**Battery cart for moving coils and rolls, 10 t**

**Who and why**
- Our site crews move steel coils and mill rolls in customers' halls that have no rails.
- We build our own equipment, and the crews maintain it with hand tools.

**What it must do**
- Carry 10 t, set down centrally by crane; stand a 12.5 t proof load.
- Hold coils of 750 to 1,150 mm diameter, up to 1.7 m long. Some jobs need a flat deck.
- Travel at 18 m/min or more, and start laden on a 2% slope.
- Turn end for end in a 4.2 m aisle, with a walking operator on a radio remote.
- Run four hours laden between charges. No trailing cable.

**Floor and surroundings**
- Dry, dusty indoor concrete. One wheel may stand 25 mm off the plane of the others.
- Pass over obstacles 40 mm high that lie between its wheels.

**Limits**
- 2.45 m long, so that it lies across a lorry bed; 1.85 m wide over everything.
- Loading deck no higher than 700 mm.
- Empty mass 2,400 kg or less, liftable by a four-leg sling.

**Must work with**
- Our 48 V chargers.
- Pallet trucks with forks 85 mm high when lowered, for battery changes.

**Safety**
- Stop within 150 mm from full speed, laden.
- No single electrical fault may defeat the emergency stop (ISO 13849-1, category 3).
- A dead cart must be towable, but must not roll away by itself.

**Volume, cost and making**
- 60 a year, to order.
- Build cost under €18,000, battery included.
- We are a steel fabrication and machining shop and buy our castings. Our cutting table is 1,250 mm wide, and no mill of ours takes a whole frame.

---

**What the wheels have to carry**

I allow 2 t for the cart, so 12 t rolls, or 118 kN. Rolling resistance of 2%, a 2% slope and a gentle start ask about 5.45 kN. The load that really sizes the drive, though, is turning on the spot.

The aisle decides the steering. Two driven wheels, steered by the difference in their speeds, let the cart spin about its own drive axle. With the axle 650 mm from the deck's middle, the far corner swings on √(1,750² + 750²) = 1,904 mm, a circle of 3.81 m. A single steered drive wheel would also turn tightly, but it would carry the whole axle load of 6.5 t, and a 300 x 180 press-on tyre is good for 4.8 t. It would need a slewing drive as well. Two wheels carry 3.2 t each.

The other end stands on two casters, 1,410 mm behind the axle and 940 mm apart, with about 27 kN on each, give or take 5 kN as they swing. On a rigid frame, a 25 mm hollow under one caster would put about 5.5 t on one drive wheel and overload its tyre. So the casters hang on a rocker with a central pivot. It swings 2 degrees each way, until its top plate meets the cross member. That is 33 mm between the casters.

**Swinging a loaded caster**

A caster that has to turn under load scrubs the floor. At friction 0.6 and an effective radius of 16 mm, that is 0.6 x 27,000 x 0.016 = 260 N m. With 90 mm of trail, the kingpin must be pushed with 2.9 kN. For a turn from rest, two such pushes at 1.41 m, shared by drive wheels 1.14 m apart, ask 1,070 N m a wheel. The drive tyres' own scrub and rolling bring my estimate to 1,530. With 45 mm of trail the casters alone would ask 2,140 N m.

Each motor gives 15.9 N m at 1,500 rpm. Through 70:1 at 85% that is 945 N m, and twice that, 1,890, at double current. The controllers allow the peak for 20 s. The reducer is rated for 1,550 N m and 2,300 at its peak. Speed is 1,500 / 70 x π x 0.3 = 20 m/min.

I make the casters to get this trail. Each has twin 250 x 100 wheels, which roll at their own speeds as the fork swings, with crowned treads to keep the scrub small. A cast head holds two taper roller bearings back to back, because the trail tilts the kingpin with 27 kN x 0.09 m = 2.4 kN m. The same moment twists the rocker, so bulkheads close its welded box. With both casters trailing outward, the rocker's middle bends with 27 kN x 0.56 m = 15.1 kN m, about 110 MPa in its top plate.

**A frame that never sees a mill**

The frame is sawn box section, 160 x 160 x 8, and 160 mm channel in S355. Built-up plate girders could be lighter, but they add long welds, and the cost target speaks for stock section. The wedges stand right over the girders. If half the payload sits at a girder's middle, it bends with 49 kN x 1.41 m / 4 = 17.3 kN m, or 78 MPa. The deck is 9.53 mm plate in two halves, each 750 mm wide to suit the cutting table, joined in the trough between the wedges.

We can't bore the welded frame, so nothing relies on that. Fixing holes that must line up are drilled and tapped afterwards from templates or through the mating part. The rocker's hangers are bored loose, and sealed spherical bearings take up what welding puts out of line. Each drive bracket is bolted and dowelled under a 25.4 mm pad. Its two cheeks have saddles, milled before welding.

**The cradle**

Loose chocks would suit more diameters but can be forgotten. I choose two bolted wedges, which leave a flat deck when they come off. Their 37 degree slopes meet a coil between 194 and 388 mm from the centre line, which seats diameters from about 650 to 1,285 mm. Each wedge is pushed outward by 49 kN x tan 37° = 37 kN, or 9 kN for each of its four M20 bolts. Ten tonnes of steel at 1,150 mm diameter is at least 1.2 m long. It presses each slope with 51 N/mm, at most 113 MPa in the 12.7 mm plate even without help from the ribs.

**Drive wheels that drop out**

If the reducer's own bearings carried the wheel, it would have to be far larger. Instead a 42CrMo4 shaft runs in two 22214 spherical roller bearings, and the reducer only hangs on its inner end. The outer bearing locates; the inner one floats by 3 mm each way. The saddles are open below: with the gear motor and the housing bolts off, wheel, shaft and housings come down together.

A torque arm 220 mm long holds the reducer. At the peak it reacts with 1,890 / 0.22 = 8.6 kN, which bends the 50 mm shaft end with 1.43 kN m at its shoulder, 122 MPa. An undercut softens that corner.

The wheel centres and swivel heads are ductile iron sand castings: their shapes would waste much bar, and 120 of each a year justify a pattern. Housings, caps and pins are turned; ribs, webs and skirts are laser-cut.

**Battery, cables and stopping**

Rolling at 20 m/min takes 2.35 kN x 0.34 m/s = 0.8 kW, about 1.15 kW from the battery. Four hours and the controls make some 5.1 kWh. Eight 6 V, 200 Ah lead-acid blocks hold 9.6 kWh. Lithium would be lighter, but the mass limit doesn't need it and the price counts against it.

The battery is a drawer between the axles. Two bolts out, it rolls 900 mm to its stops, and its plug leaves the socket by itself. Runners and front clear the floor by 94 mm, so the 85 mm forks pass beneath. With the stops unbolted, the truck draws it clear.

Cables cross the cross members in conduits, away from the casters, and none passes a wheel joint. The backplate is wired on the bench, then closes the cabinet from behind.

Spring-applied brakes of 16 N m sit on the motors' tails. Together they give 16 x 70 x 2 / 0.15 = 14.9 kN, or 1.24 m/s² at 12 t. A T-handle lifts both for towing. It doesn't latch, so someone must hold it. The stop has two channels, and either drops contactor, brakes and controllers.

A tug takes the dead cart with a rigid bar, by an eye on the end beam over the casters. If the handle is let go, the cart resists with 14.9 / 0.85 + 2.35 = 19.9 kN, and its drive tyres slide at 0.6 x 64 = 38 kN at the latest, so I make the eye for 40 kN. That bends the end beam with 40 kN x 0.45 m / 4 = 4.5 kN m, about 174 MPa, and a 19 mm pad takes the pull to both its flanges. The T-handle sits low, so a pull rod 1.2 m long, with an open hook, must be packed with the cart; it isn't in the model yet. Its holder walks upright, 1 m from the cart's side, and pulls with about 120 N. Above 20 m/min the tug would overspeed the motors.

**Order of work**

Weld, drill and paint the frame; bolt up the brackets; lift in the wheel sets, then the gear motors and torque arms; pin the built rocker in from below. Cabinet, cables, battery, skirts and wedges follow.

**Check against the brief**

- Payload of 10 t: the stresses above leave room; to be tested. Proof load: 12.5 t puts up to 4.1 t on a drive tyre and up to 2.0 t on a caster wheel, rated 4.8 and 2.2 t; the frame is to be tested.
- Coils: met, 650 to 1,285 mm, on slopes 1.98 m long. Flat deck: met for shape with the wedges off. The plate isn't shown to carry a load that stands in the 450 mm between the girders; bearers across them have to be worked out.
- Speed: met, 20 m/min at rated motor speed. Slope: met, 410 N m a wheel, or 840 if the casters must swing too, against 945.
- Aisle: met for room, 3.81 m. The turning torque is to be tested. On floors with friction above about 0.75, a laden turn must begin as a curve.
- Uneven floor: met for the rocker's travel, 33 mm, or 26 with both casters swung inward. Tilted, it may put a caster's full 32 kN, or 3.3 t, on one wheel of a pair, rated 2.2: missed. Each pair needs an axle that rocks in its fork, so that both wheels share the load, up to 1.6 t each; the fork has to be worked out anew and tested. Obstacles: met with the present reducers, 50 mm under the bearing flanges; open for the larger ones that the shaft needs, which must clear 40 mm too.
- Size: met, 2,294 mm long with the towing eye and 1,654 over the lifting eyes; deck at 630.
- Mass: about 2,000 kg, to be confirmed by weighing.
- Sling lifting: missed with a bare four-leg sling, whose sloping legs would bear on the deck's edge. A frame must spread them, so that they hang plumb and clear it; the buyer has still to say whether the crews can bring one. One end bar of that frame must pivot at its middle, so that all four legs bear. On a stiff frame two diagonal eyes could take 1.2 t each, and 1.2 x 46 / 25 = 2.2 t would overload their threads. Unshimmed, the two eyes at the drive end would finish with their rings lying flat, and a sling would pull across them. A 0.75 mm shim under each, a quarter turn of the thread, stands them upright. With the pivot, a cart of 2.4 t puts about 0.6 t on an eye, and I allow 0.8 t. The eye tips about its collar's edge and pulls its thread with 0.8 x 46 / 25 = 1.5 t, rated 1.8.
- Remote: to be tested; the receiver is on board, but its handset is still to be matched. No trailing cable: met. Dust and four hours: to be tested. Charger: met for voltage; its plug is to be matched. Pallet truck: to be tested. There are 9 mm to spare under the runners, but play in the rails lets the front droop by about 3 mm when the drawer is fully out, and bending adds to that.
- Stopping: about 75 mm down the slope, more with the rotors' inertia; to be tested. Single faults: two channels are provided; to be tested.
- Towing: met for strength, with an eye for 40 kN against the 20 kN of a laden cart dragged on its brakes, or 38 with its tyres sliding. The pull rod keeps its holder upright and clear of the cart; walking with it is to be tested. Rolling away: met, with 14.9 kN from the brakes against 2.35 kN on a 2% slope.
- Cost: not costed. Stock section, flat skirts and lead-acid serve it.
- Upkeep with hand tools: missed for the drive tyres, which go on with about 20 t. Spare wheel sets must travel with the crews, and worn ones go to a press; the buyer hasn't agreed to that so far.

The tightest spot is the shaft's keyway at the reducer: I estimate a fatigue safety of 1.26 in a laden turn and only 1.03 at full peak torque. The peak is brief, but the wheel's brake acts through this keyway too, so I don't accept that. The shaft end and the reducer's bore must grow to 60 mm, which gives 1.03 x (60/50)³ = 1.78 at the peak, or still 1.78 / 1.25 = 1.42 if the wider reducer holds its torque arm a quarter farther from the shaft's shoulder; the larger reducer's room and floor clearance have to be worked out, and the shaft needs a test.

**Open points**

The model that follows doesn't show these changes yet, and all of them hold up its release:

- rocking caster axles
- 60 mm shaft ends, with their reducers
- the pull rod, the sling's frame and the flat deck's bearers

design.py (build123d, millimetres) builds the pieces and their assembly, and ends with product, the parts list, where each made piece names the folder of its shop programs. Its other words: bodies: what moves as one, the first standing still; joins: how the copies of a body hold; joints: a tree, each at 0 in the pose drawn; stops: copies that meet at the end of a range; couples: gears, screws, belts and cables; rolls: how it runs on the floor; cables: drawn only; order: each copy with the way it comes from, and how far; show: about six seconds of the product at work; along: threaded on before the wire is fixed; carries: the load of its use; yearly: how many are made in a year; spec: the ratings, loads, sizes and flows of such a product; drives: what moves each axis; tools: tool points with their payload; unit: two parts of one bought reducer or screw. Part 1 of 4:

FILE: design.py
"""Battery transfer cart for 10 t, with a V-cradle for coils: two driven wheels that steer by their speeds, and two casters on a rocker."""

import math

from build123d import *


PAYLOAD_KG = 10000
SIDES = (-1, 1)  # near then far across the deck; caster end then drive end along it
X, Y, Z = Vector(1, 0, 0), Vector(0, 1, 0), Vector(0, 0, 1)
ON_PLANE = (Align.CENTER, Align.CENTER, Align.MIN)

# Stock plate and sheet
SHEET_T, PANEL_T, THIN_T, MOUNT_T, FLAT_T, PLATE_T, STOUT_T, HEAVY_T, PAD_T, SLAB_T = 1.52, 3.04, 4.76, 6.35, 7.94, 9.53, 12.7, 19.05, 25.4, 38.1
CLEAR = {4: 4.5, 5: 5.5, 6: 6.6, 8: 9, 10: 11, 12: 13.5, 16: 17.5, 20: 22}  # clearance holes
PITCH = {3: 0.5, 4: 0.7, 5: 0.8, 6: 1, 8: 1.25, 10: 1.5, 12: 1.75, 16: 2, 20: 2.5, 24: 3}

# Deck and frame
DECK_L, DECK_W, DECK_TOP, OVERHANG = 2200, 1500, 630, 15
BEAM_H, BEAM_W, BEAM_WALL = 160, 80, 8  # channel, its back outward
BOX, BOX_R = 160, 16  # girders and cross members
HALF_X, HALF_Y = DECK_L / 2 - OVERHANG, DECK_W / 2 - OVERHANG
INNER_X, INNER_Y = HALF_X - BEAM_W, HALF_Y - BEAM_W
FRAME_TOP = DECK_TOP - PLATE_T
FRAME_MID, FRAME_LOW = FRAME_TOP - BEAM_H / 2, FRAME_TOP - BEAM_H
CASTER_X, DRIVE_X, GIRDER_Y, TIE_X = -760, 650, 305, 348
CASTER_GIRDER_L, DRIVE_GIRDER_L = INNER_X + CASTER_X - BOX / 2, INNER_X - DRIVE_X - BOX / 2
GIRDER_L, TIE_L, OUTRIGGER_L = DRIVE_X - CASTER_X - BOX, 2 * GIRDER_Y - BOX, INNER_Y - GIRDER_Y - BOX / 2
OUTRIGGER_Y = INNER_Y - OUTRIGGER_L / 2
VENT_D, SNIPE, WELD_GAP = 8, 12, 0.1
CONDUIT_Y, CONDUIT_D, CONDUIT_WALL, CONDUIT_L, CONDUIT_HOLE = -150, 25.4, 2, 190, 25.5
EYE_X, EYE_DROP, EYE_PAD = 770, 10, 70
EYE_SHIM = (25, 50, 0.75)  # a quarter turn of M24, picked to stand the ring upright
TOW_PAD, TOW_EYE_R, TOW_REACH, TOW_HOLE = (150, 140), 40, 50, 35
POST, POST_WALL, POST_H = 63, 6, 342

# Skirts
SKIRT_LOW, SKIRT_H, SKIRT_GAP, CABINET_BAY = 115, 344, 1, 350
SKIRT_MID, SKIRT_SCREW_Z = SKIRT_LOW + SKIRT_H / 2, 128
SIDE_SKIRT_L, END_SKIRT_L = HALF_X - POST - SKIRT_GAP - CABINET_BAY, 2 * (HALF_Y - POST - SKIRT_GAP)
SIDE_SKIRT_X = CABINET_BAY + SIDE_SKIRT_L / 2
STRIP_W, STRIP_T, STRIP_L = 50, 12, 340
STRIP_XS, STRIP_Y = (395, HALF_X - POST - STRIP_W / 2), HALF_Y - POST - STRIP_W / 2
VENT_R, VENT_RING, VENT_PUPIL, VENT_SLOPE, VENT_ARM, VENT_BRIDGE = 98, 59, 29, 42, 122, 10
VENT_LID_R, VENT_LID_RISE, VENT_RIB_R, VENT_RIB_W, END_VENT_Y = 120, 20, 92, 5, 337
SLOT_W, SLOT_H, SLOT_Z, PEEP_W, PEEP_H, PEEP_Z = 74, 134, 245, 30, 86, 368
RATING_W, RATING_H, RATING_T, RATING_X, RATING_Z, RIVET_INSET, RIVET_HOLE = 150, 100, 0.91, -491, 404, 8, 3.3

# Cradle: each wedge stands over a girder
WEDGE_L, WEDGE_W, WEDGE_H, WEDGE_SLOPE, WEDGE_RIBS = 1980, 200, 220, 37, 7
BASE_L, BASE_W, CRADLE_BOLT_X, CRADLE_BOLT_PITCH, CRADLE_PAD = 2130, 224, 1037, 124, (60, 190)
SLOPE_OVER = 4
SLOPE_TAN, SLOPE_COS = math.tan(math.radians(WEDGE_SLOPE)), math.cos(math.radians(WEDGE_SLOPE))
WALL_H = WEDGE_H - PLATE_T
RIB_W, RIB_H, RIB_PITCH = WEDGE_W - 2 * PLATE_T, WALL_H - STOUT_T * SLOPE_COS, (WEDGE_L - PLATE_T) / (WEDGE_RIBS - 1)
KERB_H, SLOPE_W = RIB_H - (WEDGE_W - PLATE_T) * SLOPE_TAN, (WEDGE_W - PLATE_T) / SLOPE_COS + SLOPE_OVER

# Drive wheel: a press-on tyre on a cast centre
WHEEL_D, WHEEL_W, WHEEL_Y, TREAD_T, TREAD_EDGE = 300, 180, 570, 20, 6
BAND_T, BAND_GRIP, RIM_EDGE = 8, 0.08, 2  # the tyre's steel band is sold 0.35 under the rim, and goes on with about 20 t; it is drawn stretched
AXLE_Z, BAND_D = WHEEL_D / 2, WHEEL_D - 2 * TREAD_T
RIM_D, RIM_PILOT_L = BAND_D - 2 * BAND_T, 20
RIM_PILOT = RIM_D - 2 * RIM_EDGE  # starts the tyre square under the press
RIM_BORE, HUB_D, HUB_L, HUB_BORE, WEB_T, CAST_DRAFT, CAST_R = 208, 122, 160, 75, 36, 2, 8
WHEEL_KEY, WHEEL_KEY_SEAT, WHEEL_KEY_WAY = (20, 12, 110), 7.5, 4.9  # DIN 6885
# Its bearings and shaft; stations are distances from the cart's middle
BEARING_BORE, BEARING_OD, BEARING_W = 70, 125, 31  # 22214
COLLAR_D, COLLAR_L, SEAL_OD, SEAL_W, CAP_SEAL_OD, CAP_SEAL_W = 85, 18, 110, 12, 90, 10
BEARING_OFF, FLOAT = HUB_L / 2 + COLLAR_L, 3  # the inner bearing's outer ring is free by this much each way, more than a welded bracket strays
HOUSING_D, HOUSING_IN, HOUSING_SEAT, FLANGE_D, FLANGE_T, CAP_PCD = 145, 34, 21, 200, 20, 172
HOUSING_BOLT_ANGLES, CAP_BOLT_ANGLES = (0, 60, 120, 180), (90, 240, 300)
CAP_T, CAP_ROOM, CAP_DOME, CAP_H, CAP_WALL = 8, 108, 124, 16, 6
CAP_SPIGOT = FLANGE_T + HOUSING_SEAT - BEARING_W
CHEEK_OFF, CHEEK_W, HORN_L, HORN_LEAD = BEARING_OFF + HOUSING_SEAT, 220, 40, 8
SHAFT_FROM, SHAFT_SHOULDER, SHAFT_TO, STUB_D, SHAFT_TAP = 247, 415, 714, 50, 40
CIRCLIP_D, CIRCLIP_T, CIRCLIP_SLOT, RELIEF_W, RELIEF_DEEP = 67, 2.5, 2.65, 4.15, 1.5
UNDERCUT_R, UNDERCUT_L, UNDERCUT_DEEP, UNDERCUT_BACK, UNDERCUT_RAMP, UNDERCUT_LEAN = 2.5, 5, 0.4, 0.3, 15, 8  # DIN 509 F 2.5 x 0.4 at the reducer's shoulder
STUB_KEY, STUB_KEY_SEAT, STUB_KEY_WAY = (14, 9, 140), 5.5, 3.8
SLIP, GRIP, LEAD_IN = 0.03, 0.02, 1  # off a shaft that slides in, on one that is pressed, and the chamfer of both
HUB_SEAT = HUB_BORE + 0.06  # H7/s6
# Drive bracket; its holes lie clear of girder and side beam, so that drill and tap run through the pad once it is welded in
PAD_L, PAD_W, PAD_Y, PAD_HOLE_X = 320, 540, 445, 135
BRACKET_BOLTS = [(e * PAD_HOLE_X, y - PAD_Y) for e in SIDES for y in (202, 430, 630)]
BRACKET_DOWELS, DOWEL_D, DOWEL_L = [(e * PAD_HOLE_X, 540 - PAD_Y) for e in SIDES], 12, 36
BRACKET_TOP = FRAME_LOW - PAD_T
CHEEK_H = BRACKET_TOP - HEAVY_T - AXLE_Z
BRACKET_RIB_H, BRACKET_RIB_X = 105, 75
ARM_L, ARM_R, ARM_EYE_R, ARM_HOLE, ARM_PCD, ARM_BOLTS, LUG_W = 220, 88, 38, 80, 140, 8, 70
TORQUE_BUSH_D, TORQUE_BUSH_L, TORQUE_BUSH_GRIP, END_WASHER_D = 45, 40, 0.08, 68
# Reducer, motor, brake and encoder
RATIO, REDUCER_Y, REDUCER_W, REDUCER_HUB_L, REDUCER_HUB_D, INPUT_RISE, INPUT_X = 70, 330, 150, 170, 70, 30, 195
REDUCER_MOUTH = 1.5  # the chamfer of the hollow shaft's bore clears the undercut's rounding
MOTOR_FLANGE, MOTOR_FLANGE_T, MOTOR_PCD, MOTOR_SPIGOT, MOTOR_SHAFT, MOTOR_SHAFT_L = 250, 14, 215, 180, 28, 60  # IEC B5, FF215
MOTOR_D, MOTOR_L, MOTOR_BOX, MOTOR_BOX_AT = 175, 235, (80, 40, 90), 110
BRAKE_D, BRAKE_L, BRAKE_PCD, BRAKE_BORE, ENCODER_D, ENCODER_L, ENCODER_PCD, ENCODER_COLLAR = 128, 48.4, 112, 20, 58, 30, 72, 10
JACK_H, BRAKE_JACK_AT, ENCODER_JACK_AT = 10, 40, 18  # the sockets that the leads plug into
# Hand release: one handle on the far side, outside the wheels' tracks, pulls both brakes' levers by Bowden cables, with about 100 N; nothing latches
LEVER_L, LEVER_AT, LEVER_SWING, ABUTMENT_AT, BOWDEN = 200, 24, 7.5, 62, 5
RELEASE_X, RELEASE_Y, RELEASE_Z, RELEASE_THREAD, RELEASE_BARREL_L, RELEASE_ROD, RELEASE_WINDOW = 250, 670, 340, 20, 60, 12, (140, 80)
RELEASE_TRAVEL = round(LEVER_L * math.radians(LEVER_SWING))

# Casters: the long trail and the crowned treads let the drives swing them under the full load
CASTER_Y, CASTER_H, TRAIL, CASTER_D, CASTER_W, TREAD_CROWN_R = 470, 330, 90, 250, 100, 300
CASTER_TREAD, CASTER_HUB_L, CASTER_AXLE_D, AXLE_HEAD, AXLE_HEAD_L, AXLE_STUD, AXLE_END, AXLE_STOP = 18, 105, 40, 50, 16, 16, 43, (50, 20)
SHIM_T, AXLE_SHIM_D, PIN_SHIM_D, BUSH_SHIM = 2, 50, 62, (17, 24)  # DIN 988, picked to fill the gap that welding and paint leave
CASTER_PLATE, CASTER_BOLTS = (255, 200, 21), (210, 160)  # top plate of a 5 t caster, for M16
CROWN_TOP, CROWN_FRONT, CROWN_BACK, CROWN_W, LEG_R, LEG_INSET = 277, 80, 125, 260, 42, 10
# The swivel: two taper roller bearings, set back to back, take the load and the tilting moment
LOWER_TAPER, UPPER_TAPER = (70, 125, 26.25, 24, 21), (50, 90, 21.75, 20, 17)  # 30214 and 30210: bore, outside, width in all, of the cone and of the cup
KINGPIN_COLLAR, KINGPIN_COLLAR_L, KINGPIN_PILOT, KINGPIN_PILOT_L, KINGPIN_PCD, KINGPIN_BOLTS = 140, 14, 25, 10, 110, 8
KINGPIN_SHOULDER, KINGPIN_SHOULDER_TOP, KINGPIN_SEAT_TOP, KINGPIN_NECK, KINGPIN_NECK_TOP, KINGPIN_L = 86, 16, 42, 62, 106, 149
HEAD_BOSS, HEAD_LOW, HEAD_FOOT, HEAD_FOOT_H, HEAD_HUB, HEAD_TOP = 186, -50, 136, 16, 114, 109
COVER_TOP, COVER_H, COVER_GROOVE, COVER_SLOT, COVER_CLIP_T, SEAL_LEAD = 100, 10, 93.5, 3.15, 3, (1.5, 4)  # the groove is for a circlip DIN 472 90 x 3
HEAD_SEAL, HEAD_RELIEF, HEAD_RELIEF_H, HEAD_THROAT, UPPER_SEAT, CUP_GRIP, NIPPLE_Z = 160, 110, 3, 79, 58, 0.04, 42
LOWER_SEAT = CROWN_TOP + KINGPIN_SHOULDER_TOP + LOWER_TAPER[2] - CASTER_H
KINGPIN_NUT_Z = CASTER_H + UPPER_SEAT + UPPER_TAPER[2] - CROWN_TOP  # the nut sets a light preload, and its insert holds it there
SPIN_ANGLE = math.degrees(math.atan2(CASTER_Y, DRIVE_X - CASTER_X))
SWIVEL = {s: 270 - s * SPIN_ANGLE for s in SIDES}
# Rocker
ROCK, ROCKER_W, ROCKER_WEB_H, ROCKER_WEB_END, ROCKER_WEB_X, ROCKER_WAIST = 2, 150, 88, 40, 59, 305
ROCKER_HALF = CASTER_Y + CASTER_PLATE[1] / 2
PIVOT_Z = CASTER_H + HEAVY_T + ROCKER_WEB_H / 2
ROCKER_TOP_L = 2 * round((FRAME_LOW - PIVOT_Z - (ROCKER_WEB_H / 2 + PLATE_T) * math.cos(math.radians(ROCK))) / math.sin(math.radians(ROCK)))  # its ends are the stops
BULKHEAD_Y = ROCKER_TOP_L / 2 - 8  # the top overhangs each bulkhead by a fillet weld
# Its pivot: a sealed spherical bearing in each hanger needs no grease, and takes 4 degrees out of line
PIN_D, PIVOT_OD, PIVOT_INNER_W, PIVOT_OUTER_W, PIVOT_BALL = 50, 75, 35, 28, 66  # GE 50 ET-2RS
PIN_HEAD, PIN_HEAD_L, PIN_TAP, KEEPER_PITCH, BOSS_D, BOSS_PLAY = 62, 12, 22, 26, 70, 0.2
BOSS_L, PIN_L = BOX - 2 * SHIM_T, BOX + 2 * PIVOT_INNER_W - 1  # the pin ends short, so that its keeper clamps rings, shims and boss
HANGER_W, HANGER_R, HANGER_TOP, HANGER_HOLE = 180, 62, 590, 68
PIVOT_SEAT, HANGER_SEAT = PIVOT_OD - CUP_GRIP, (PIVOT_INNER_W + PIVOT_OUTER_W) / 2

# Battery: a drawer whose runners ride on two fixed rollers, and whose own two rollers run captive in the rails
BLOCK, BLOCK_GAP, POLE_PITCH, POLE_H = (180, 260, 245), (18, 12), 180, 12
POLE_D, POLE_LEAD_Z, FUSE_BODY, FUSE_LEAD_Z = 22, 10, (34, 92, 22), 33
TRAY_X, TRAY_Y, TRAY_LOW, TRAY_W, TRAY_L, TRAY_H, TRAY_BEND, TRAY_TRAVEL = -190, 105, 104, 420, 1154, 120, 6, 900  # the rail lies 107 behind the brakes, which come off in 88
TIE_BOLT_PITCH, TIE_ROD_L, TIE_ROD_OUT, CLAMP_BAR = 553, 290, 14, (60, 25, 5, 1130)
GRID_INSET, GRID_PLAY, LINER_T, FUSE_ALONG = 11, 4, 6, 440
ROLLER_D, ROLLER_W, ROLLER_REACH, ROLLER_STUD, ROLLER_STUD_L, ROLLER_PITCH = 35, 18, 19.5, 16, 32.5, 1.5  # KR 35
RAIL_H, RAIL_W, RAIL_WALL, RAIL_LOW, RAIL_FROM, RAIL_TO, RAIL_PLAY = 50, 25, 7, 99, -560, 727, 3.5
RUNNER_H, RUNNER_T, RUNNER_LOW, RUNNER_FROM, TAIL_ROLLER_Y = 50, 16, 94, -535, -510  # forks 85 high pass under runners and handle
SILL_H, SILL_LOW, TRAY_STOP, TRAY_STOP_BOLT = 30, 55, (150, 35, 15), 55
HANDLE_W, HANDLE_H, HANDLE_GAP, HAND_SLOT, HAND_SLOT_PITCH, HAND_SLOT_Z = 540, 360, 5, (120, 32), 200, 185
AIR_SLOT, AIR_SLOT_XS, AIR_SLOT_Z = (140, 10), (80, 120, 160, 200), 360
BATTERY_POST_W, TRAY_BOLT_Z, TRAY_BOLT_L = 40, 300, 25
CONNECTOR, CONNECTOR_NOSE, CONNECTOR_LEAD, BATTERY_PLUG_L, BATTERY_SOCKET_L, CONTACT_PITCH = (70, 32), (54, 18, 25), 3, 42, 75, 28
BATTERY_PLUG_SCREWS, BATTERY_PLUG_DROP, BATTERY_SOCKET_SCREWS, BATTERY_SOCKET_EARS, SOCKET_PAD = (44, 0), 30, (90, 0), 50, (120, 70, 10)
BATTERY_HANGER_L, BATTERY_HANGER_W, BATTERY_HANGER_T, BATTERY_HANGER_YS = FRAME_LOW - RAIL_LOW - RAIL_H, 60, 10, (-275, 275)
RUNNER_OUT = TRAY_W / 2 + RUNNER_T  # these three are measured from the tray's middle
RAIL_IN, ROLLER_LINE = RUNNER_OUT + RAIL_PLAY, RUNNER_OUT + ROLLER_REACH - ROLLER_W / 2
TAIL_ROLLER_Z, FRONT_ROLLER_Z = RAIL_LOW + RAIL_WALL + ROLLER_D / 2, RUNNER_LOW - ROLLER_D / 2
FRONT_ROLLER_Y, TRAY_BOLT_PITCH, BATTERY_BAY = RAIL_TO - RUNNER_T - RUNNER_H / 2, 2 * RAIL_IN + BATTERY_POST_W, HANDLE_W / 2 + HANDLE_GAP
CONNECTOR_Z = FRAME_LOW - SOCKET_PAD[2] - CONNECTOR[1] / 2
TRAY_STOP_Y = TAIL_ROLLER_Y + TRAY_TRAVEL + (ROLLER_D + TRAY_STOP[0]) / 2
BLOCK_TOP = TRAY_LOW + THIN_T + BLOCK[2]

# Cabinet
CABINET_W, CABINET_H, CABINET_FRONT, CABINET_Z, CABINET_RIM = 660, 295, -715, 307, 16
CABINET_Y, CABINET_SCREW_Y, EAR_W = -608, 88, 34
CABINET_DEEP = 2 * (CABINET_Y - CABINET_FRONT - PANEL_T)
CABINET_BACK, CABINET_LOW, CABINET_TOP = CABINET_Y + CABINET_DEEP / 2, CABINET_Z - CABINET_H / 2, CABINET_Z + CABINET_H / 2
DOOR_GAP = 3
DOOR_T, DOOR_DEEP, HINGE_IN, HINGE_DEEP, CATCH_W, CATCH_L = PANEL_T, 22, 16, 12, 12, 200
ROD_D, ROD_HOLE, ROD_OUT, ROD_GROOVE, ROD_SLOT = 10, 10.5, 4, 8, 1.1  # for clips DIN 6799 8
DOOR_W, DOOR_H = (CABINET_W - 2 * CABINET_RIM - 3 * DOOR_GAP) / 2, CABINET_H - 2 * (CABINET_RIM + DOOR_GAP)
DOOR_X = (DOOR_W + DOOR_GAP) / 2
HINGE_X, HINGE_Y = DOOR_X + DOOR_W / 2 - HINGE_IN, CABINET_FRONT + HINGE_DEEP
DOOR_OPEN = round(2 * math.degrees(math.atan2(HINGE_IN + DOOR_GAP, HINGE_DEEP)), 1)
SPACER_D, SPACER_L, DOOR_LIFT = 16, CABINET_RIM + DOOR_GAP - SHEET_T, 1
SEAL_DEEP, WINDOW, WINDOW_R, WINDOW_X = 32.5, (256, 222), 8, 145  # the sealing frame behind the doors
LIP_T, LIP_H, LIP_OUT, LIP_SEAM, GASKET_W, GASKET_T = 3, 25, 2.5, 0.2, 8, 6  # the lip squeezes the gasket by a quarter
CAM_DEEP = SEAL_DEEP + PANEL_T
SOCKET_AT, KEY_AT, STOP_AT, METER_AT, LOCK_AT = (-165, 355), (-165, 288), (186, 352), (190, 290), (42, 285)
BUTTON_HOLE, SOCKET_HOLE, LOCK_HOLE, LOCK_FLATS, LOCK_L, METER_CUT = 22.3, 20.2, 19.2, 16.2, 30, (64, 28)
PLUG_X, PLUG_Y, PLUG_SCREW_X, PLUG_HOLE, ANTENNA_AT, ANTENNA_HOLE = 205, -668, 28, 24, (-120, -560), 12.2
GLAND_X, GLAND_Z, GLAND_WAYS, GLAND_PITCH, GLAND_CUT, GLAND_SCREWS = 170, 416, 8, 24, (196, 24), 220
GLAND_T, GLAND_WAY = 8, 20
HEAVY, MOTOR_CABLE, LEAD, SIGNAL, CORE = 11, 17, 7, 5, 3  # cables: 35 mm2; 2 x 16 mm2; 10 mm2; 2 to 12 cores of 0.14 to 0.75 mm2; 1.5 mm2
WAY_CABLES = (0, SIGNAL, SIGNAL, HEAVY, HEAVY, 0, 0, 0), (SIGNAL, SIGNAL, MOTOR_CABLE, SIGNAL, SIGNAL, SIGNAL, SIGNAL, MOTOR_CABLE)  # through each strip, from the middle outward
WAY_XS = [(k - (GLAND_WAYS - 1) / 2) * GLAND_PITCH for k in range(GLAND_WAYS)]
# Inside the cabinet; the backplate is its back wall, screwed on from outside
BACKPLATE_W, BACKPLATE_H, BACK_OPENING, BACKPLATE_SCREWS, STANDOFF_L = 648, 289, (606, 251), (630, 272), 6
BACKPLATE_Y = CABINET_BACK - SHEET_T + STANDOFF_L
FOOT_T = 3
DEVICES = {  # foot plate, screw pitches across and up, places on the backplate
    "Motor controller": ((165, 100), (149, 80), [(205, 348), (205, 240)]),
    "Main fuse": ((36, 130), (0, 112), []),  # stands on the battery
    "Fuse block": ((36, 130), (0, 112), [(-272, 330)]),
    "Isolator": ((84, 66), (70, 0), [(-205, 245)]),
    "Contactor": ((96, 60), (80, 0), [(-140, 362)]),
    "Pre-charge unit": ((70, 34), (58, 0), [(-122, 300)]),
    "Converter": ((110, 75), (96, 0), [(-70, 232)]),
    "Receiver": ((120, 75), (106, 0), [(50, 232)]),
}
BOARD, BOARD_T, BOARD_R, BOARD_AT, BOARD_HOLE, PLUG_ROW, PLUG_COLUMN = (190, 110), 1.6, 3, (10, 343), 3.2, 46, 86
BOARD_CORNERS, BOARD_PROPS, BOARD_PROP_X, BOARD_STANDOFF_L, PLUG_H = (178, 98), (0, 68), -30, 16, 9
BOARD_PLUGS = {  # reference, ways, and place on the board
    "front alarm": ("J10", 2, -76, PLUG_ROW), "front sensor": ("J4", 4, -60, PLUG_ROW), "right brake": ("J8", 6, -37, PLUG_ROW), "right encoder": ("J14", 4, -14, PLUG_ROW),
    "left brake": ("J9", 6, 9, PLUG_ROW), "left encoder": ("J15", 4, 32, PLUG_ROW), "rear alarm": ("J11", 2, 48, PLUG_ROW), "rear sensor": ("J5", 4, 64, PLUG_ROW),
    "supply": ("J1", 2, -76, -PLUG_ROW), "contactor": ("J7", 4, -59, -PLUG_ROW), "pendant": ("J16", 11, -24, -PLUG_ROW), "receiver": ("J3", 6, 15, -PLUG_ROW),
    "stop": ("J2", 4, 41, -PLUG_ROW), "interlock": ("J6", 2, 60, -PLUG_ROW), "left controller": ("J13", 5, PLUG_COLUMN, 16), "right controller": ("J12", 5, PLUG_COLUMN, -16),
}
# Behind both end skirts
END_BRACKET_W, END_BRACKET_H, LEAD_HOLE = 600, 320, 26
END_BRACKET_X = INNER_X + 15
SENSOR_AT, SOUNDER_AT, LAMP_AT = (0, PEEP_Z), (0, SLOT_Z), (245, 300)
SENSOR_SCREWS, ALARM_SCREWS = (56, 0), (104, 0)
CLIP_D, CLIP_BAND, CLIP_REACH, CLIP_Y = 32, 2.5, 26, 130


def grid(across, up):
    """The places of a screw pattern about its middle; a pitch of 0 leaves one row."""
    return [(x, y) for x in sorted({-across / 2, across / 2}) for y in sorted({-up / 2, up / 2})]


def ring(pcd, count, start=0):
    return [(pcd / 2 * math.cos(math.radians(start + 360 * k / count)), pcd / 2 * math.sin(math.radians(start + 360 * k / count))) for k in range(count)]


def about(middle, places):
    return [(middle[0] + x, middle[1] + y) for x, y in places]


def turned(*outline):
    """A round body from the corners (diameter, z) of its half section; a third number is a chamfer there."""
    corners = []
    for before, corner, after in zip(outline[-1:] + outline[:-1], outline, outline[1:] + outline[:1]):
        here = Vector(corner[0] / 2, corner[1])
        corners += [here + (Vector(other[0] / 2, other[1]) - here).normalized() * corner[2] for other in (before, after)] if len(corner) > 2 else [here]
    with BuildPart() as body:
        with BuildSketch(Plane.XZ):
            Polygon(*[(c.X, c.Y) for c in corners], align=None)
        revolve(axis=Axis.Z)
    return body.part


def flat(width, height, thick, corner=0, holes=()):
    """A rectangular plate on z = 0, with round holes (diameter, places)."""
    with BuildPart() as plate:
        with BuildSketch():
            RectangleRounded(width, height, corner) if corner else Rectangle(width, height)
            for d, places in holes:
                with Locations(*places):
                    Circle(d / 2, mode=Mode.SUBTRACT)
        extrude(amount=thick)
    return plate.part


# ---------------------------------------------------------------- Frame
# The holes that locate or fix one part on another are drilled, reamed and tapped after welding, from a template or through the part itself.

def channel(length, height=BEAM_H, flange=BEAM_W, wall=BEAM_WALL, mitred=False):
    """Along x, its back on z = 0."""
    with BuildPart() as beam:
        with BuildSketch(Plane.YZ):
            Rectangle(height, flange, align=(Align.CENTER, Align.MIN))
            with Locations((0, wall)):
                Rectangle(height - 2 * wall, flange, align=(Align.CENTER, Align.MIN), mode=Mode.SUBTRACT)
        extrude(amount=length / 2, both=True)
        if mitred:
            with BuildSketch(Plane.XZ):
                Trapezoid(length, flange, 45, align=(Align.CENTER, Align.MIN))
            extrude(amount=height, both=True, mode=Mode.INTERSECT)
    return beam.part


def flange_holes(d, edge, places):
    """Drills through a channel's upper (1) or lower (-1) flange, at (x, distance from its back)."""
    with BuildPart() as drills:
        with Locations(*[(x, edge * (BEAM_H - BEAM_WALL) / 2, z) for x, z in places]):
            Cylinder(d / 2, 2 * BEAM_WALL, rotation=(90, 0, 0))
    return drills.part


def box_section(length):
    with BuildPart() as tube:
        with BuildSketch(Plane.YZ):
            RectangleRounded(BOX, BOX, BOX_R)
            RectangleRounded(BOX - 2 * BEAM_WALL, BOX - 2 * BEAM_WALL, BOX_R - BEAM_WALL, mode=Mode.SUBTRACT)
        extrude(amount=length / 2, both=True)
    return tube.part


def angle_section(leg, wall, length):
    """Along x, its corner on the axis."""
    with BuildPart() as bar:
        with BuildSketch(Plane.YZ):
            Polygon((0, 0), (leg, 0), (leg, wall), (wall, wall), (wall, leg), (0, leg), align=None)
        extrude(amount=length / 2, both=True)
    return bar.part


CRADLE_BOLT_YS = [s * GIRDER_Y + k * CRADLE_BOLT_PITCH / 2 for s in SIDES for k in SIDES]
EYE_HOLES, EYE_CLEAR = [(e * EYE_X, -EYE_DROP) for e in SIDES], 25
SIDE_BEAM_TAPS = [(e * TIE_X, HALF_Y + CABINET_Y - CABINET_SCREW_Y) for e in SIDES]
END_BEAM_HOLES = [(y, HALF_X - CRADLE_BOLT_X) for y in CRADLE_BOLT_YS]
TIE_TAPS = [(s * CLIP_Y, BEAM_W / 2) for s in SIDES]
OUTRIGGER_TAPS = [(0, BEAM_W / 2)]


def make_side_beam():
    with BuildPart() as beam:
        add(channel(2 * HALF_X, mitred=True))
        with Locations(*EYE_HOLES):
            Cylinder(EYE_CLEAR / 2, 3 * BEAM_WALL, mode=Mode.SUBTRACT)
        add(flange_holes(8, -1, SIDE_BEAM_TAPS), mode=Mode.SUBTRACT)  # for the cabinet
    return beam.part


def make_end_beam():
    with BuildPart() as beam:
        add(channel(2 * HALF_Y, mitred=True))
        add(flange_holes(CLEAR[20], 1, END_BEAM_HOLES), mode=Mode.SUBTRACT)
    return beam.part


def make_cross_member():
    with BuildPart() as member:
        add(box_section(2 * INNER_Y))
        with Locations((CONDUIT_Y, 0)):
            Cylinder(CONDUIT_HOLE / 2, 2 * BOX, mode=Mode.SUBTRACT)
    return member.part


def make_girder():
    with BuildPart() as girder:
        add(box_section(GIRDER_L))
        with Locations((0, 0, -BOX / 2)):
            Cylinder(VENT_D / 2, 3 * BEAM_WALL, mode=Mode.SUBTRACT)  # vents the closed box
    return girder.part


def make_caster_girder():
    return box_section(CASTER_GIRDER_L)


def make_drive_girder():
    return box_section(DRIVE_GIRDER_L)


def make_cross_tie():
    with BuildPart() as tie:
        add(channel(TIE_L))
        add(flange_holes(6, -1, TIE_TAPS), mode=Mode.SUBTRACT)  # for the cable clips
    return tie.part


def make_outrigger():
    with BuildPart() as outrigger:
        add(channel(OUTRIGGER_L))
        add(flange_holes(8, -1, OUTRIGGER_TAPS), mode=Mode.SUBTRACT)
    return outrigger.part


def make_beam_stiffener():
    """Fills the side beam's channel in line with a cross member's wall."""
    with BuildPart() as stiffener:
        with BuildSketch() as outline:
            Rectangle(BEAM_W - BEAM_WALL, BEAM_H - 2 * BEAM_WALL - 2 * WELD_GAP, align=(Align.MIN, Align.CENTER))
            chamfer(outline.vertices().group_by(Axis.X)[0], SNIPE)
        extrude(amount=FLAT_T)
    return stiffener.part


def make_eye_pad():
    return flat(EYE_PAD, EYE_PAD, PAD_T, 5, [(24, [(0, 0)])])


def make_towing_pad():
    """Takes the towing eye's pull to both flanges of the end beam."""
    return flat(*TOW_PAD, HEAVY_T, 5)


def make_towing_eye():
    """Lies flat, for the upright pin of a tug's bar; x points out of the cart."""
    with BuildPart() as eye:
        with BuildSketch():
            Rectangle(TOW_REACH, 2 * TOW_EYE_R, align=(Align.MIN, Align.CENTER))
            with Locations((TOW_REACH, 0)):
                Circle(TOW_EYE_R)
                Circle(TOW_HOLE / 2, mode=Mode.SUBTRACT)
        extrude(amount=HEAVY_T)
    return eye.part


def make_cradle_pad():
    return flat(*CRADLE_PAD, PAD_T, 5, [(20, grid(0, CRADLE_BOLT_PITCH))])


def make_deck_plate():
    # Half the deck: the cutting table is 1250 wide, so two halves are butt-welded and ground flush in the trough
    return flat(DECK_L, DECK_W / 2, PLATE_T, holes=[(CLEAR[20], about((0, GIRDER_Y - DECK_W / 4), grid(2 * CRADLE_BOLT_X, CRADLE_BOLT_PITCH)))])


def make_corner_post():
    return angle_section(POST, POST_WALL, POST_H)


STRIP_TAPS = [(SKIRT_MID + k * SKIRT_SCREW_Z - FRAME_LOW + STRIP_L / 2, 0) for k in SIDES]


def make_skirt_strip():
    return flat(STRIP_L, STRIP_W, STRIP_T, holes=[(8, STRIP_TAPS)])


def make_drive_pad():
    return flat(PAD_L, PAD_W, PAD_T, 15, [(16, BRACKET_BOLTS), (DOWEL_D, BRACKET_DOWELS)])


def hanger_outline():
    with BuildSketch() as outline:
        half = [(HANGER_R, -HANGER_R), (HANGER_W / 2, FRAME_LOW - PIVOT_Z), (HANGER_W / 2, HANGER_TOP - PIVOT_Z)]
        Polygon(*half, *[(-x, y) for x, y in half[::-1]], align=None)
        fillet(outline.vertices().group_by(Axis.Y)[0], 45)
        Circle(HANGER_HOLE / 2, mode=Mode.SUBTRACT)
    return outline.sketch


def make_rocker_hanger():
    """Bored before it is welded on; its bearing is pressed in from the rocker's side, z = 0, against a shoulder."""
    outline = hanger_outline()
    with BuildPart() as hanger:
        extrude(outline, amount=SLAB_T)
        Cylinder(PIVOT_SEAT / 2, HANGER_SEAT, align=ON_PLANE, mode=Mode.SUBTRACT)
        chamfer(hanger.faces().sort_by(Axis.Z)[0].inner_wires()[0].edges(), LEAD_IN)
    return hanger.part


def make_battery_hanger():
    return flat(BATTERY_HANGER_L, BATTERY_HANGER_W, BATTERY_HANGER_T)


RAIL_L, RAIL_Y = RAIL_TO - RAIL_FROM, (RAIL_FROM + RAIL_TO) / 2
RAIL_HOLE = (TRAY_STOP_Y + TRAY_STOP_BOLT - RAIL_Y, 0)


def make_battery_rail():
    """Its lower flange carries the tray's roller, and its upper one holds it down once the tray is half out."""
    with BuildPart() as rail:
        add(channel(RAIL_L, RAIL_H, RAIL_W, RAIL_WALL))
        with Locations(RAIL_HOLE):
            Cylinder(CLEAR[10] / 2, 3 * RAIL_WALL, mode=Mode.SUBTRACT)
    return rail.part


ROLLER_PLATE_L, SILL_L = RAIL_LOW - SILL_LOW, 2 * (RAIL_IN + RUNNER_T)
ROLLER_PLATE_HOLE = (FRONT_ROLLER_Z - SILL_LOW - ROLLER_PLATE_L / 2, 0)


def make_roller_plate():
    return flat(ROLLER_PLATE_L, RUNNER_H, RUNNER_T, holes=[(ROLLER_STUD, [ROLLER_PLATE_HOLE])])


def make_battery_sill():
    """Ties the rails' mouths together, under the tray's way."""
    return flat(SILL_L, SILL_H, RUNNER_T)


BATTERY_POST_TAP = (TRAY_BOLT_Z - FRAME_LOW + BATTERY_HANGER_L / 2, 0)
SOCKET_PAD_TAPS = about((0, SOCKET_PAD[1] / 2 - BATTERY_SOCKET_EARS), grid(*BATTERY_SOCKET_SCREWS))
RELEASE_BRACKET_L, RELEASE_HOLE = round(FRAME_LOW - RELEASE_Z + BATTERY_HANGER_W / 2), RELEASE_THREAD + 0.5
RELEASE_HOLE_AT = (RELEASE_Z - FRAME_LOW + RELEASE_BRACKET_L / 2, 0)


def make_battery_post():
    """Hangs a rail's mouth from the side beam; the tray's handle stops against it and is bolted to it."""
    return flat(BATTERY_HANGER_L, BATTERY_POST_W, RUNNER_T, holes=[(10, [BATTERY_POST_TAP])])


def make_socket_pad():
    return flat(*SOCKET_PAD, holes=[(5, SOCKET_PAD_TAPS)])


def make_release_bracket():
    return flat(RELEASE_BRACKET_L, BATTERY_HANGER_W, BATTERY_HANGER_T, holes=[(RELEASE_HOLE, [RELEASE_HOLE_AT])])


def make_conduit():
    with BuildPart() as tube:
        with BuildSketch(Plane.YZ):
            Circle(CONDUIT_D / 2)
            Circle(CONDUIT_D / 2 - CONDUIT_WALL, mode=Mode.SUBTRACT)
        extrude(amount=CONDUIT_L / 2, both=True)
    return tube.part


ALARM_TAPS = about(SENSOR_AT, grid(*SENSOR_SCREWS)) + about(SOUNDER_AT, grid(*ALARM_SCREWS)) + about(LAMP_AT, grid(*ALARM_SCREWS[::-1]))


def make_alarm_bracket():
    holes = [(5, ALARM_TAPS), (LEAD_HOLE, [SENSOR_AT, SOUNDER_AT, LAMP_AT])]
    return flat(END_BRACKET_W, END_BRACKET_H, MOUNT_T, holes=[(d, about((0, END_BRACKET_H / 2 - FRAME_LOW), places)) for d, places in holes])


# ---------------------------------------------------------------- Cradle

RIB_XS = [(k - (WEDGE_RIBS - 1) / 2) * RIB_PITCH for k in range(WEDGE_RIBS)]


def make_wedge_base():
    vents = [(x + RIB_PITCH / 2, 0) for x in RIB_XS[:-1]]  # one for each closed cell
    return flat(BASE_L, BASE_W, PLATE_T, 6, [(CLEAR[20], grid(2 * CRADLE_BOLT_X, CRADLE_BOLT_PITCH)), (12, vents)])


def make_wedge_wall():
    return flat(WEDGE_L, WALL_H, PLATE_T)


def make_wedge_kerb():
    return flat(WEDGE_L, KERB_H, PLATE_T)


def make_wedge_slope():
    return flat(WEDGE_L + 2 * SLOPE_OVER, SLOPE_W, STOUT_T)


def make_wedge_rib():
    """The outer two close the wedge's ends."""
    with BuildPart() as rib:
        with BuildSketch():
            Polygon((-RIB_W / 2, 0), (RIB_W / 2, 0), (RIB_W / 2, RIB_H), (-RIB_W / 2, RIB_H - RIB_W * SLOPE_TAN), align=None)
        extrude(amount=PLATE_T)
    return rib.part


# ---------------------------------------------------------------- Skirts

def eye_vent():
    """A brow, a pupil and a lower lid, cut right through."""
    def brow(offset, reach):
        with BuildSketch() as roof:
            peak = offset / math.cos(math.radians(VENT_SLOPE))
            tips = [Vector(s * reach, offset).rotate(Axis.Z, -s * VENT_SLOPE) for s in SIDES]
            feet = [Vector(s * reach, 0).rotate(Axis.Z, -s * VENT_SLOPE) for s in SIDES]
            Polygon((0, 0), feet[1], tips[1], (0, peak), tips[0], feet[0], align=None)
            fillet(roof.vertices().sort_by(Axis.Y)[-1], offset)
        return roof.sketch

    with BuildSketch() as lid:
        with Locations((0, VENT_LID_RISE)):
            Circle(VENT_LID_R)
        with Locations((0, (VENT_RING - VENT_BRIDGE) / math.cos(math.radians(VENT_SLOPE)))):
            Rectangle(3 * VENT_LID_R, 3 * VENT_LID_R, rotation=0, align=(Align.CENTER, Align.MAX), mode=Mode.INTERSECT)
        for s in SIDES:
            with Locations(Rot(0, 0, s * VENT_SLOPE) * Pos(0, VENT_RING - VENT_BRIDGE)):
                Rectangle(4 * VENT_LID_R, 2 * VENT_LID_R, align=(Align.CENTER, Align.MIN), mode=Mode.SUBTRACT)
        Circle(VENT_RING, mode=Mode.SUBTRACT)
        with BuildSketch(mode=Mode.SUBTRACT):  # a thin rib follows the lid
            with Locations((0, VENT_LID_RISE)):
                Circle(VENT_RIB_R + VENT_RIB_W)
                Circle(VENT_RIB_R, mode=Mode.SUBTRACT)
    with BuildSketch() as vent:
        add(brow(VENT_R, VENT_ARM))
        add(brow(VENT_RING, 2 * VENT_ARM), mode=Mode.SUBTRACT)
        add(lid.sketch)
        Circle(VENT_PUPIL)
    return vent.sketch


RIVETS = grid(RATING_W - 2 * RIVET_INSET, RATING_H - 2 * RIVET_INSET)
FAR_EDGES = {e: BATTERY_BAY + e * TRAY_X for e in SIDES}  # the far side's skirts end at the battery drawer
FAR_STRIP_XS = {e: (FAR_EDGES[e] + STRIP_W / 2, STRIP_XS[1]) for e in SIDES}


def side_skirt(rivets=(), edge=CABINET_BAY, strips=STRIP_XS):
    """The corner post lies toward -x; edge and strips are measured from the cart's middle."""
    vent, short = eye_vent(), edge - CABINET_BAY
    with BuildPart() as skirt:
        with BuildSketch():
            with Locations((-short / 2, 0)):
                RectangleRounded(SIDE_SKIRT_L - short, SKIRT_H, 2)
            add(vent, mode=Mode.SUBTRACT)
            with Locations(*[(SIDE_SKIRT_X - x, k * SKIRT_SCREW_Z) for x in strips for k in SIDES]):
                Circle(CLEAR[8] / 2, mode=Mode.SUBTRACT)
            if rivets:
                with Locations(*about((SIDE_SKIRT_X + RATING_X, RATING_Z - SKIRT_MID), rivets)):
                    Circle(RIVET_HOLE / 2, mode=Mode.SUBTRACT)
        extrude(amount=PANEL_T)
    return skirt.part


def make_side_skirt():
    return side_skirt()


def make_battery_skirt():
    return side_skirt(edge=FAR_EDGES[-1], strips=FAR_STRIP_XS[-1])


def make_motor_skirt():
    """Comes off for work on the brakes; a hand reaches their release through its window."""
    with BuildPart() as skirt:
        add(side_skirt(edge=FAR_EDGES[1], strips=FAR_STRIP_XS[1]))
        with BuildSketch():
            with Locations((SIDE_SKIRT_X - RELEASE_X, RELEASE_Z - SKIRT_MID)):
                RectangleRounded(*RELEASE_WINDOW, 20)
        extrude(amount=PANEL_T, mode=Mode.SUBTRACT)
    return skirt.part


def make_rating_skirt():
    return side_skirt(RIVETS)


def make_end_skirt():
    vent = eye_vent()
    with BuildPart() as skirt:
        with BuildSketch():
            RectangleRounded(END_SKIRT_L, SKIRT_H, 2)
            with Locations(*grid(2 * END_VENT_Y, 0)):
                add(vent, mode=Mode.SUBTRACT)
            with Locations((0, SLOT_Z - SKIRT_MID)):
                RectangleRounded(SLOT_W, SLOT_H, 8, mode=Mode.SUBTRACT)
            with Locations((0, PEEP_Z - SKIRT_MID)):
                SlotOverall(PEEP_H, PEEP_W, rotation=90, mode=Mode.SUBTRACT)
            with Locations(*grid(2 * STRIP_Y, 2 * SKIRT_SCREW_Z)):
                Circle(CLEAR[8] / 2, mode=Mode.SUBTRACT)
        extrude(amount=PANEL_T)
    return skirt.part


def make_rating_plate():
    return flat(RATING_W, RATING_H, RATING_T, 3, [(RIVET_HOLE, RIVETS)])


# ---------------------------------------------------------------- Drive unit

HOUSING_HOLES, CAP_HOLES = ([ring(CAP_PCD, 1, angle)[0] for angle in angles] for angles in (HOUSING_BOLT_ANGLES, CAP_BOLT_ANGLES))
ARM_HOLES = ring(ARM_PCD, ARM_BOLTS, 180 / ARM_BOLTS)


def make_bracket_top():
    return flat(PAD_L, PAD_W, HEAVY_T, 15, [(CLEAR[16], BRACKET_BOLTS), (DOWEL_D + SLIP, BRACKET_DOWELS)])


def cheek_outline(under=0):
    """A saddle that rests on the bearing housing and is open below; under is the stock left in it for the mill."""
    with BuildSketch() as outline:
        with Locations((0, -HORN_L)):
            Rectangle(CHEEK_W, CHEEK_H + HORN_L, align=(Align.CENTER, Align.MIN))
        Circle(HOUSING_D / 2 - under, mode=Mode.SUBTRACT)
        Rectangle(HOUSING_D - 2 * under, HORN_L, align=(Align.CENTER, Align.MAX), mode=Mode.SUBTRACT)
        chamfer(outline.vertices().group_by(Axis.Y)[0].sort_by(Axis.X)[1:3], HORN_LEAD + under)
        with Locations(*HOUSING_HOLES):
            Circle(10 / 2, mode=Mode.SUBTRACT)
    return outline.sketch


def make_bracket_cheek():
    """Wheel, shaft and both housings drop out of the two cheeks as one set."""
    outline = cheek_outline()
    with BuildPart() as cheek:
        extrude(outline, amount=HEAVY_T)
    return cheek.part


def make_bracket_rib():
    return flat(2 * (CHEEK_OFF - HEAVY_T), BRACKET_RIB_H, STOUT_T)


LUG_HOLE, LUG_GAP = 16 + SLIP, TORQUE_BUSH_L + 2 * SHIM_T


def make_torque_lug():
    """Two hold the bush between them, on the plain shank of an M16: the peak of 8.6 kN shears it with 21 MPa, and the clamped sleeve alone holds 15 kN."""
    with BuildPart() as lug:
        with BuildSketch():
            Circle(LUG_W / 2)
            Rectangle(LUG_W, CHEEK_H - ARM_L, align=(Align.CENTER, Align.MIN))
            Circle(LUG_HOLE / 2, mode=Mode.SUBTRACT)
        extrude(amount=HEAVY_T)
    return lug.part


def make_torque_arm():
    lean = math.asin((ARM_R - ARM_EYE_R) / ARM_L)
    flank = [(ARM_R * math.cos(lean), ARM_R * math.sin(lean)), (ARM_EYE_R * math.cos(lean), ARM_L + ARM_EYE_R * math.sin(lean))]
    with BuildPart() as arm:
        with BuildSketch():
            Circle(ARM_R)
            Polygon(*flank, *[(-x, y) for x, y in flank[::-1]], align=None)
            with Locations((0, ARM_L)):
                Circle(ARM_EYE_R)
                Circle(TORQUE_BUSH_D / 2, mode=Mode.SUBTRACT)
            Circle(ARM_HOLE / 2, mode=Mode.SUBTRACT)
            with Locations(*ARM_HOLES):
                Circle(CLEAR[12] / 2, mode=Mode.SUBTRACT)
        extrude(amount=STOUT_T)
    return arm.part


def make_end_washer():
    """Thick enough to bridge a reducer's bore, or a fork leg's, under the full pull of an M16."""
    with BuildPart() as washer:
        with BuildSketch():
            Circle(END_WASHER_D / 2)
            Circle(CLEAR[16] / 2, mode=Mode.SUBTRACT)
        extrude(amount=HEAVY_T)
    return washer.part


def wheel_casting(outside, rim_w, hub_l, bore):
    """Hub, web and rim, drafted from the middle plane."""
    draft = math.tan(math.radians(CAST_DRAFT))
    with BuildPart() as wheel:
        with BuildSketch(Plane.XZ) as section:
            half = [(bore / 2, hub_l / 2), (HUB_D / 2 + (HUB_L - hub_l) / 2 * draft, hub_l / 2), (HUB_D / 2 + (HUB_L - WEB_T) / 2 * draft, WEB_T / 2),
                    (RIM_BORE / 2 - (WHEEL_W - WEB_T) / 2 * draft, WEB_T / 2), (RIM_BORE / 2 - (WHEEL_W - rim_w) / 2 * draft, rim_w / 2), (outside / 2, rim_w / 2)]
            Polygon(*half, *[(r, -z) for r, z in half[::-1]], align=None)
            fillet([v for v in section.vertices() if abs(abs(v.Y) - WEB_T / 2) < 0.01], CAST_R)
        revolve(axis=Axis.Z)
    return wheel.part


RIM_PROFILE = [(RIM_D, -WHEEL_W / 2, RIM_EDGE), (RIM_D, WHEEL_W / 2 - RIM_PILOT_L - RIM_EDGE), (RIM_PILOT, WHEEL_W / 2 - RIM_PILOT_L), (RIM_PILOT, WHEEL_W / 2, RIM_EDGE)]


def make_wheel_centre():
    with BuildPart() as centre:
        add(wheel_casting(RIM_D, WHEEL_W, HUB_L, HUB_BORE))
        chamfer(centre.edges().filter_by(GeomType.CIRCLE).filter_by(lambda e: abs(e.radius - HUB_BORE / 2) < 0.01), LEAD_IN)
        add(turned((0, -WHEEL_W / 2), *RIM_PROFILE, (0, WHEEL_W / 2)), mode=Mode.INTERSECT)
        Box(HUB_BORE / 2 + WHEEL_KEY_WAY, WHEEL_KEY[0], 2 * HUB_L, align=(Align.MIN, Align.CENTER, Align.CENTER), mode=Mode.SUBTRACT)
    return centre.part


# The shaft's origin is the wheel's middle, and +z points out of the cart.
SHAFT_IN, SHAFT_STEP, SHAFT_OUT, STUB_KEY_AT = (y - WHEEL_Y for y in (SHAFT_FROM, SHAFT_SHOULDER, SHAFT_TO, REDUCER_Y))
BEARING_END, COLLAR_END = BEARING_OFF + BEARING_W, -BEARING_OFF - FLOAT
SHAFT_INNER_HALF = [(STUB_D - SLIP, SHAFT_IN, LEAD_IN), (STUB_D - SLIP, SHAFT_STEP, UNDERCUT_R / 2), (BEARING_BORE + GRIP, SHAFT_STEP, LEAD_IN), (BEARING_BORE + GRIP, COLLAR_END), (COLLAR_D, COLLAR_END, LEAD_IN)]
SHAFT_OUTER_HALF = [(COLLAR_D, -HUB_L / 2), (HUB_SEAT, -HUB_L / 2), (HUB_SEAT, HUB_L / 2 - 1, LEAD_IN), (BEARING_BORE + GRIP, HUB_L / 2 - 1), (BEARING_BORE + GRIP, BEARING_END - 2),
                    (BEARING_BORE, BEARING_END - 2), (BEARING_BORE, SHAFT_OUT, 1.5)]  # ends in M70 x 2

SHAFT_GROOVES = [(CIRCLIP_D, COLLAR_END - BEARING_W - CIRCLIP_SLOT, CIRCLIP_SLOT), (BEARING_BORE - 2 * RELIEF_DEEP, BEARING_END - 2, RELIEF_W)]
# The centre (radius, z) of the undercut's rounding runs down the ramp, along the floor into the corner, and out over the shoulder.
UNDERCUT_CORNER = Vector((STUB_D - SLIP) / 2 - UNDERCUT_DEEP + UNDERCUT_R, SHAFT_STEP + UNDERCUT_BACK - UNDERCUT_R)
UNDERCUT_FOOT = Vector(UNDERCUT_CORNER.X, SHAFT_STEP - UNDERCUT_L + UNDERCUT_DEEP / math.tan(math.radians(UNDERCUT_RAMP)) + UNDERCUT_R * math.tan(math.radians(UNDERCUT_RAMP / 2)))
UNDERCUT_PATH = [UNDERCUT_FOOT + Vector(0, -UNDERCUT_L).rotate(Axis.Z, UNDERCUT_RAMP), UNDERCUT_FOOT, UNDERCUT_CORNER, UNDERCUT_CORNER + Vector(UNDERCUT_L, 0).rotate(Axis.Z, -UNDERCUT_LEAN)]
SHAFT_KEYWAYS = [(WHEEL_KEY, 0, HUB_BORE / 2 - WHEEL_KEY_SEAT), (STUB_KEY, STUB_KEY_AT, STUB_D / 2 - STUB_KEY_SEAT)]


def groove(d, low, width):
    return turned((d, low), (d + 20, low), (d + 20, low + width), (d, low + width))


def make_wheel_shaft():
    with BuildPart() as shaft:
        add(turned((0, SHAFT_IN), *SHAFT_INNER_HALF, *SHAFT_OUTER_HALF, (0, SHAFT_OUT)))
        for cut in SHAFT_GROOVES:
            add(groove(*cut), mode=Mode.SUBTRACT)
        with BuildSketch(Plane.XZ):
            Polygon(*[(c.X, c.Y) for c in UNDERCUT_PATH], align=None)
            offset(amount=UNDERCUT_R)
        revolve(axis=Axis.Z, mode=Mode.SUBTRACT)
        for (width, _, length), at, floor in SHAFT_KEYWAYS:
            with BuildSketch(Plane.YZ.offset(floor)):
                with Locations((0, at)):
                    SlotOverall(length, width, rotation=90)
            extrude(amount=width, mode=Mode.SUBTRACT)
        with Locations((0, 0, SHAFT_IN)):
            Cylinder(16 / 2, SHAFT_TAP, align=ON_PLANE, mode=Mode.SUBTRACT)
            Cylinder(14 / 2, SHAFT_TAP + 8, align=ON_PLANE, mode=Mode.SUBTRACT)
    return shaft.part


SPACER_OUTSIDE = [(COLLAR_D, 0, LEAD_IN), (COLLAR_D, COLLAR_L, LEAD_IN)]
SPACER_INSIDE = [(BEARING_BORE + 0.2, COLLAR_L, 0.5), (BEARING_BORE + 0.2, 0, 0.5)]


def make_wheel_spacer():
    return turned(*SPACER_OUTSIDE, *SPACER_INSIDE)


HOUSING_OUTSIDE = [(HOUSING_D - 0.15, -HOUSING_IN, LEAD_IN), (HOUSING_D - 0.15, 0), (FLANGE_D, 0, 0.5), (FLANGE_D, FLANGE_T, 0.5)]
HOUSING_INSIDE = [(BEARING_OD, FLANGE_T, LEAD_IN), (BEARING_OD, -HOUSING_SEAT), (SEAL_OD, -HOUSING_SEAT), (SEAL_OD, -HOUSING_IN, LEAD_IN)]
OUTER_CAP_OUTSIDE = [(BEARING_OD - 0.15, -CAP_SPIGOT, 0.5), (BEARING_OD - 0.15, 0), (FLANGE_D, 0, 0.5), (FLANGE_D, CAP_T, 0.5), (CAP_DOME, CAP_T), (CAP_DOME, CAP_H, 2)]
OUTER_CAP_INSIDE = [(0, CAP_H), (0, CAP_H - CAP_WALL), (CAP_ROOM, CAP_H - CAP_WALL), (CAP_ROOM, -CAP_SPIGOT, 0.5)]
INNER_CAP_OUTSIDE = [(BEARING_OD - 0.15, 2 * FLOAT - CAP_SPIGOT, 0.5), *OUTER_CAP_OUTSIDE[1:]]
INNER_CAP_INSIDE = [(CAP_SEAL_OD, CAP_H, LEAD_IN), (CAP_SEAL_OD, 3), (CAP_ROOM, 3), (CAP_ROOM, 2 * FLOAT - CAP_SPIGOT, 0.5)]


def bolted_round(cap_hole, *outline):
    """Four bolts pass through cap and housing into the cheek; three more keep the cap on when the wheel set is out."""
    with BuildPart() as piece:
        add(turned(*outline))
        for d, places in ((CLEAR[10], HOUSING_HOLES), (cap_hole, CAP_HOLES)):
            with Locations(*places):
                Cylinder(d / 2, FLANGE_T, align=ON_PLANE, mode=Mode.SUBTRACT)
    return piece.part


def make_bearing_housing():
    return bolted_round(10, *HOUSING_OUTSIDE, *HOUSING_INSIDE)


def make_outer_cap():
    return bolted_round(CLEAR[10], *OUTER_CAP_OUTSIDE, *OUTER_CAP_INSIDE)


def make_inner_cap():
    return bolted_round(CLEAR[10], *INNER_CAP_OUTSIDE, *INNER_CAP_INSIDE)


# ---------------------------------------------------------------- Rocker and casters

CASTER_BOLT_PLACES = [place for s in SIDES for place in about((0, s * CASTER_Y), grid(*CASTER_BOLTS))]
KINGPIN_SCREWS, SINK_D = ring(KINGPIN_PCD, KINGPIN_BOLTS, 180 / KINGPIN_BOLTS), 26.9  # ISO 10642 M12


def make_rocker_sole():
    with BuildPart() as sole:
        with BuildSketch() as outline:
            quarter = [(ROCKER_W / 2, ROCKER_WAIST), (CASTER_PLATE[0] / 2, CASTER_Y - CASTER_PLATE[1] / 2), (CASTER_PLATE[0] / 2, ROCKER_HALF)]
            half = [(x, -y) for x, y in quarter[::-1]] + quarter
            Polygon(*half, *[(-x, -y) for x, y in half], align=None)
            fillet(outline.vertices(), 12)
            with Locations(*grid(0, 2 * CASTER_Y)):
                Circle(HEAD_FOOT / 2 + 1, mode=Mode.SUBTRACT)
            with Locations(*CASTER_BOLT_PLACES):
                Circle(CLEAR[16] / 2, mode=Mode.SUBTRACT)
        extrude(amount=HEAVY_T)
    return sole.part


def make_rocker_web():
    with BuildPart() as web:
        with BuildSketch():
            half = [(ROCKER_HALF - 12, -ROCKER_WEB_H / 2), (ROCKER_HALF - 12, ROCKER_WEB_END - ROCKER_WEB_H / 2), (ROCKER_TOP_L / 2 + 12, ROCKER_WEB_H / 2)]
            Polygon(*half, *[(-x, y) for x, y in half[::-1]], align=None)
            Circle(BOSS_D / 2 + WELD_GAP, mode=Mode.SUBTRACT)
        extrude(amount=PLATE_T)
    return web.part


def make_rocker_bulkhead():
    """Keeps the box square where a trailing caster twists it; its lower corners clear the webs' welds and drain the box."""
    with BuildPart() as bulkhead:
        with BuildSketch() as outline:
            Rectangle(2 * (ROCKER_WEB_X - WELD_GAP), ROCKER_WEB_H)
            chamfer(outline.vertices().group_by(Axis.Y)[0], SNIPE)
        extrude(amount=PLATE_T)
    return bulkhead.part


def make_rocker_top():
    return flat(ROCKER_W, ROCKER_TOP_L, PLATE_T)


BOSS_OUTSIDE = [(BOSS_D, -BOSS_L / 2, LEAD_IN), (BOSS_D, BOSS_L / 2, LEAD_IN)]
BOSS_INSIDE = [(PIN_D + BOSS_PLAY, BOSS_L / 2, LEAD_IN), (PIN_D + BOSS_PLAY, -BOSS_L / 2, LEAD_IN)]
PIN_SHANK = [(PIN_D - SLIP, -PIN_L, 2), (PIN_D - SLIP, 0), (PIN_HEAD, 0, 0.5)]
KEEPER_HOLES = grid(KEEPER_PITCH, 0)


def make_rocker_boss():
    return turned(*BOSS_OUTSIDE, *BOSS_INSIDE)


def make_rocker_pin():
    """z = 0 lies under its head. It turns with the rocker."""
    with BuildPart() as pin:
        add(turned((0, -PIN_L), *PIN_SHANK, (PIN_HEAD, PIN_HEAD_L, LEAD_IN), (0, PIN_HEAD_L)))
        with Locations(*[(x, y, -PIN_L) for x, y in KEEPER_HOLES]):
            Cylinder(10 / 2, PIN_TAP, align=ON_PLANE, mode=Mode.SUBTRACT)
            Cylinder(8.5 / 2, PIN_TAP + 4, align=ON_PLANE, mode=Mode.SUBTRACT)
    return pin.part
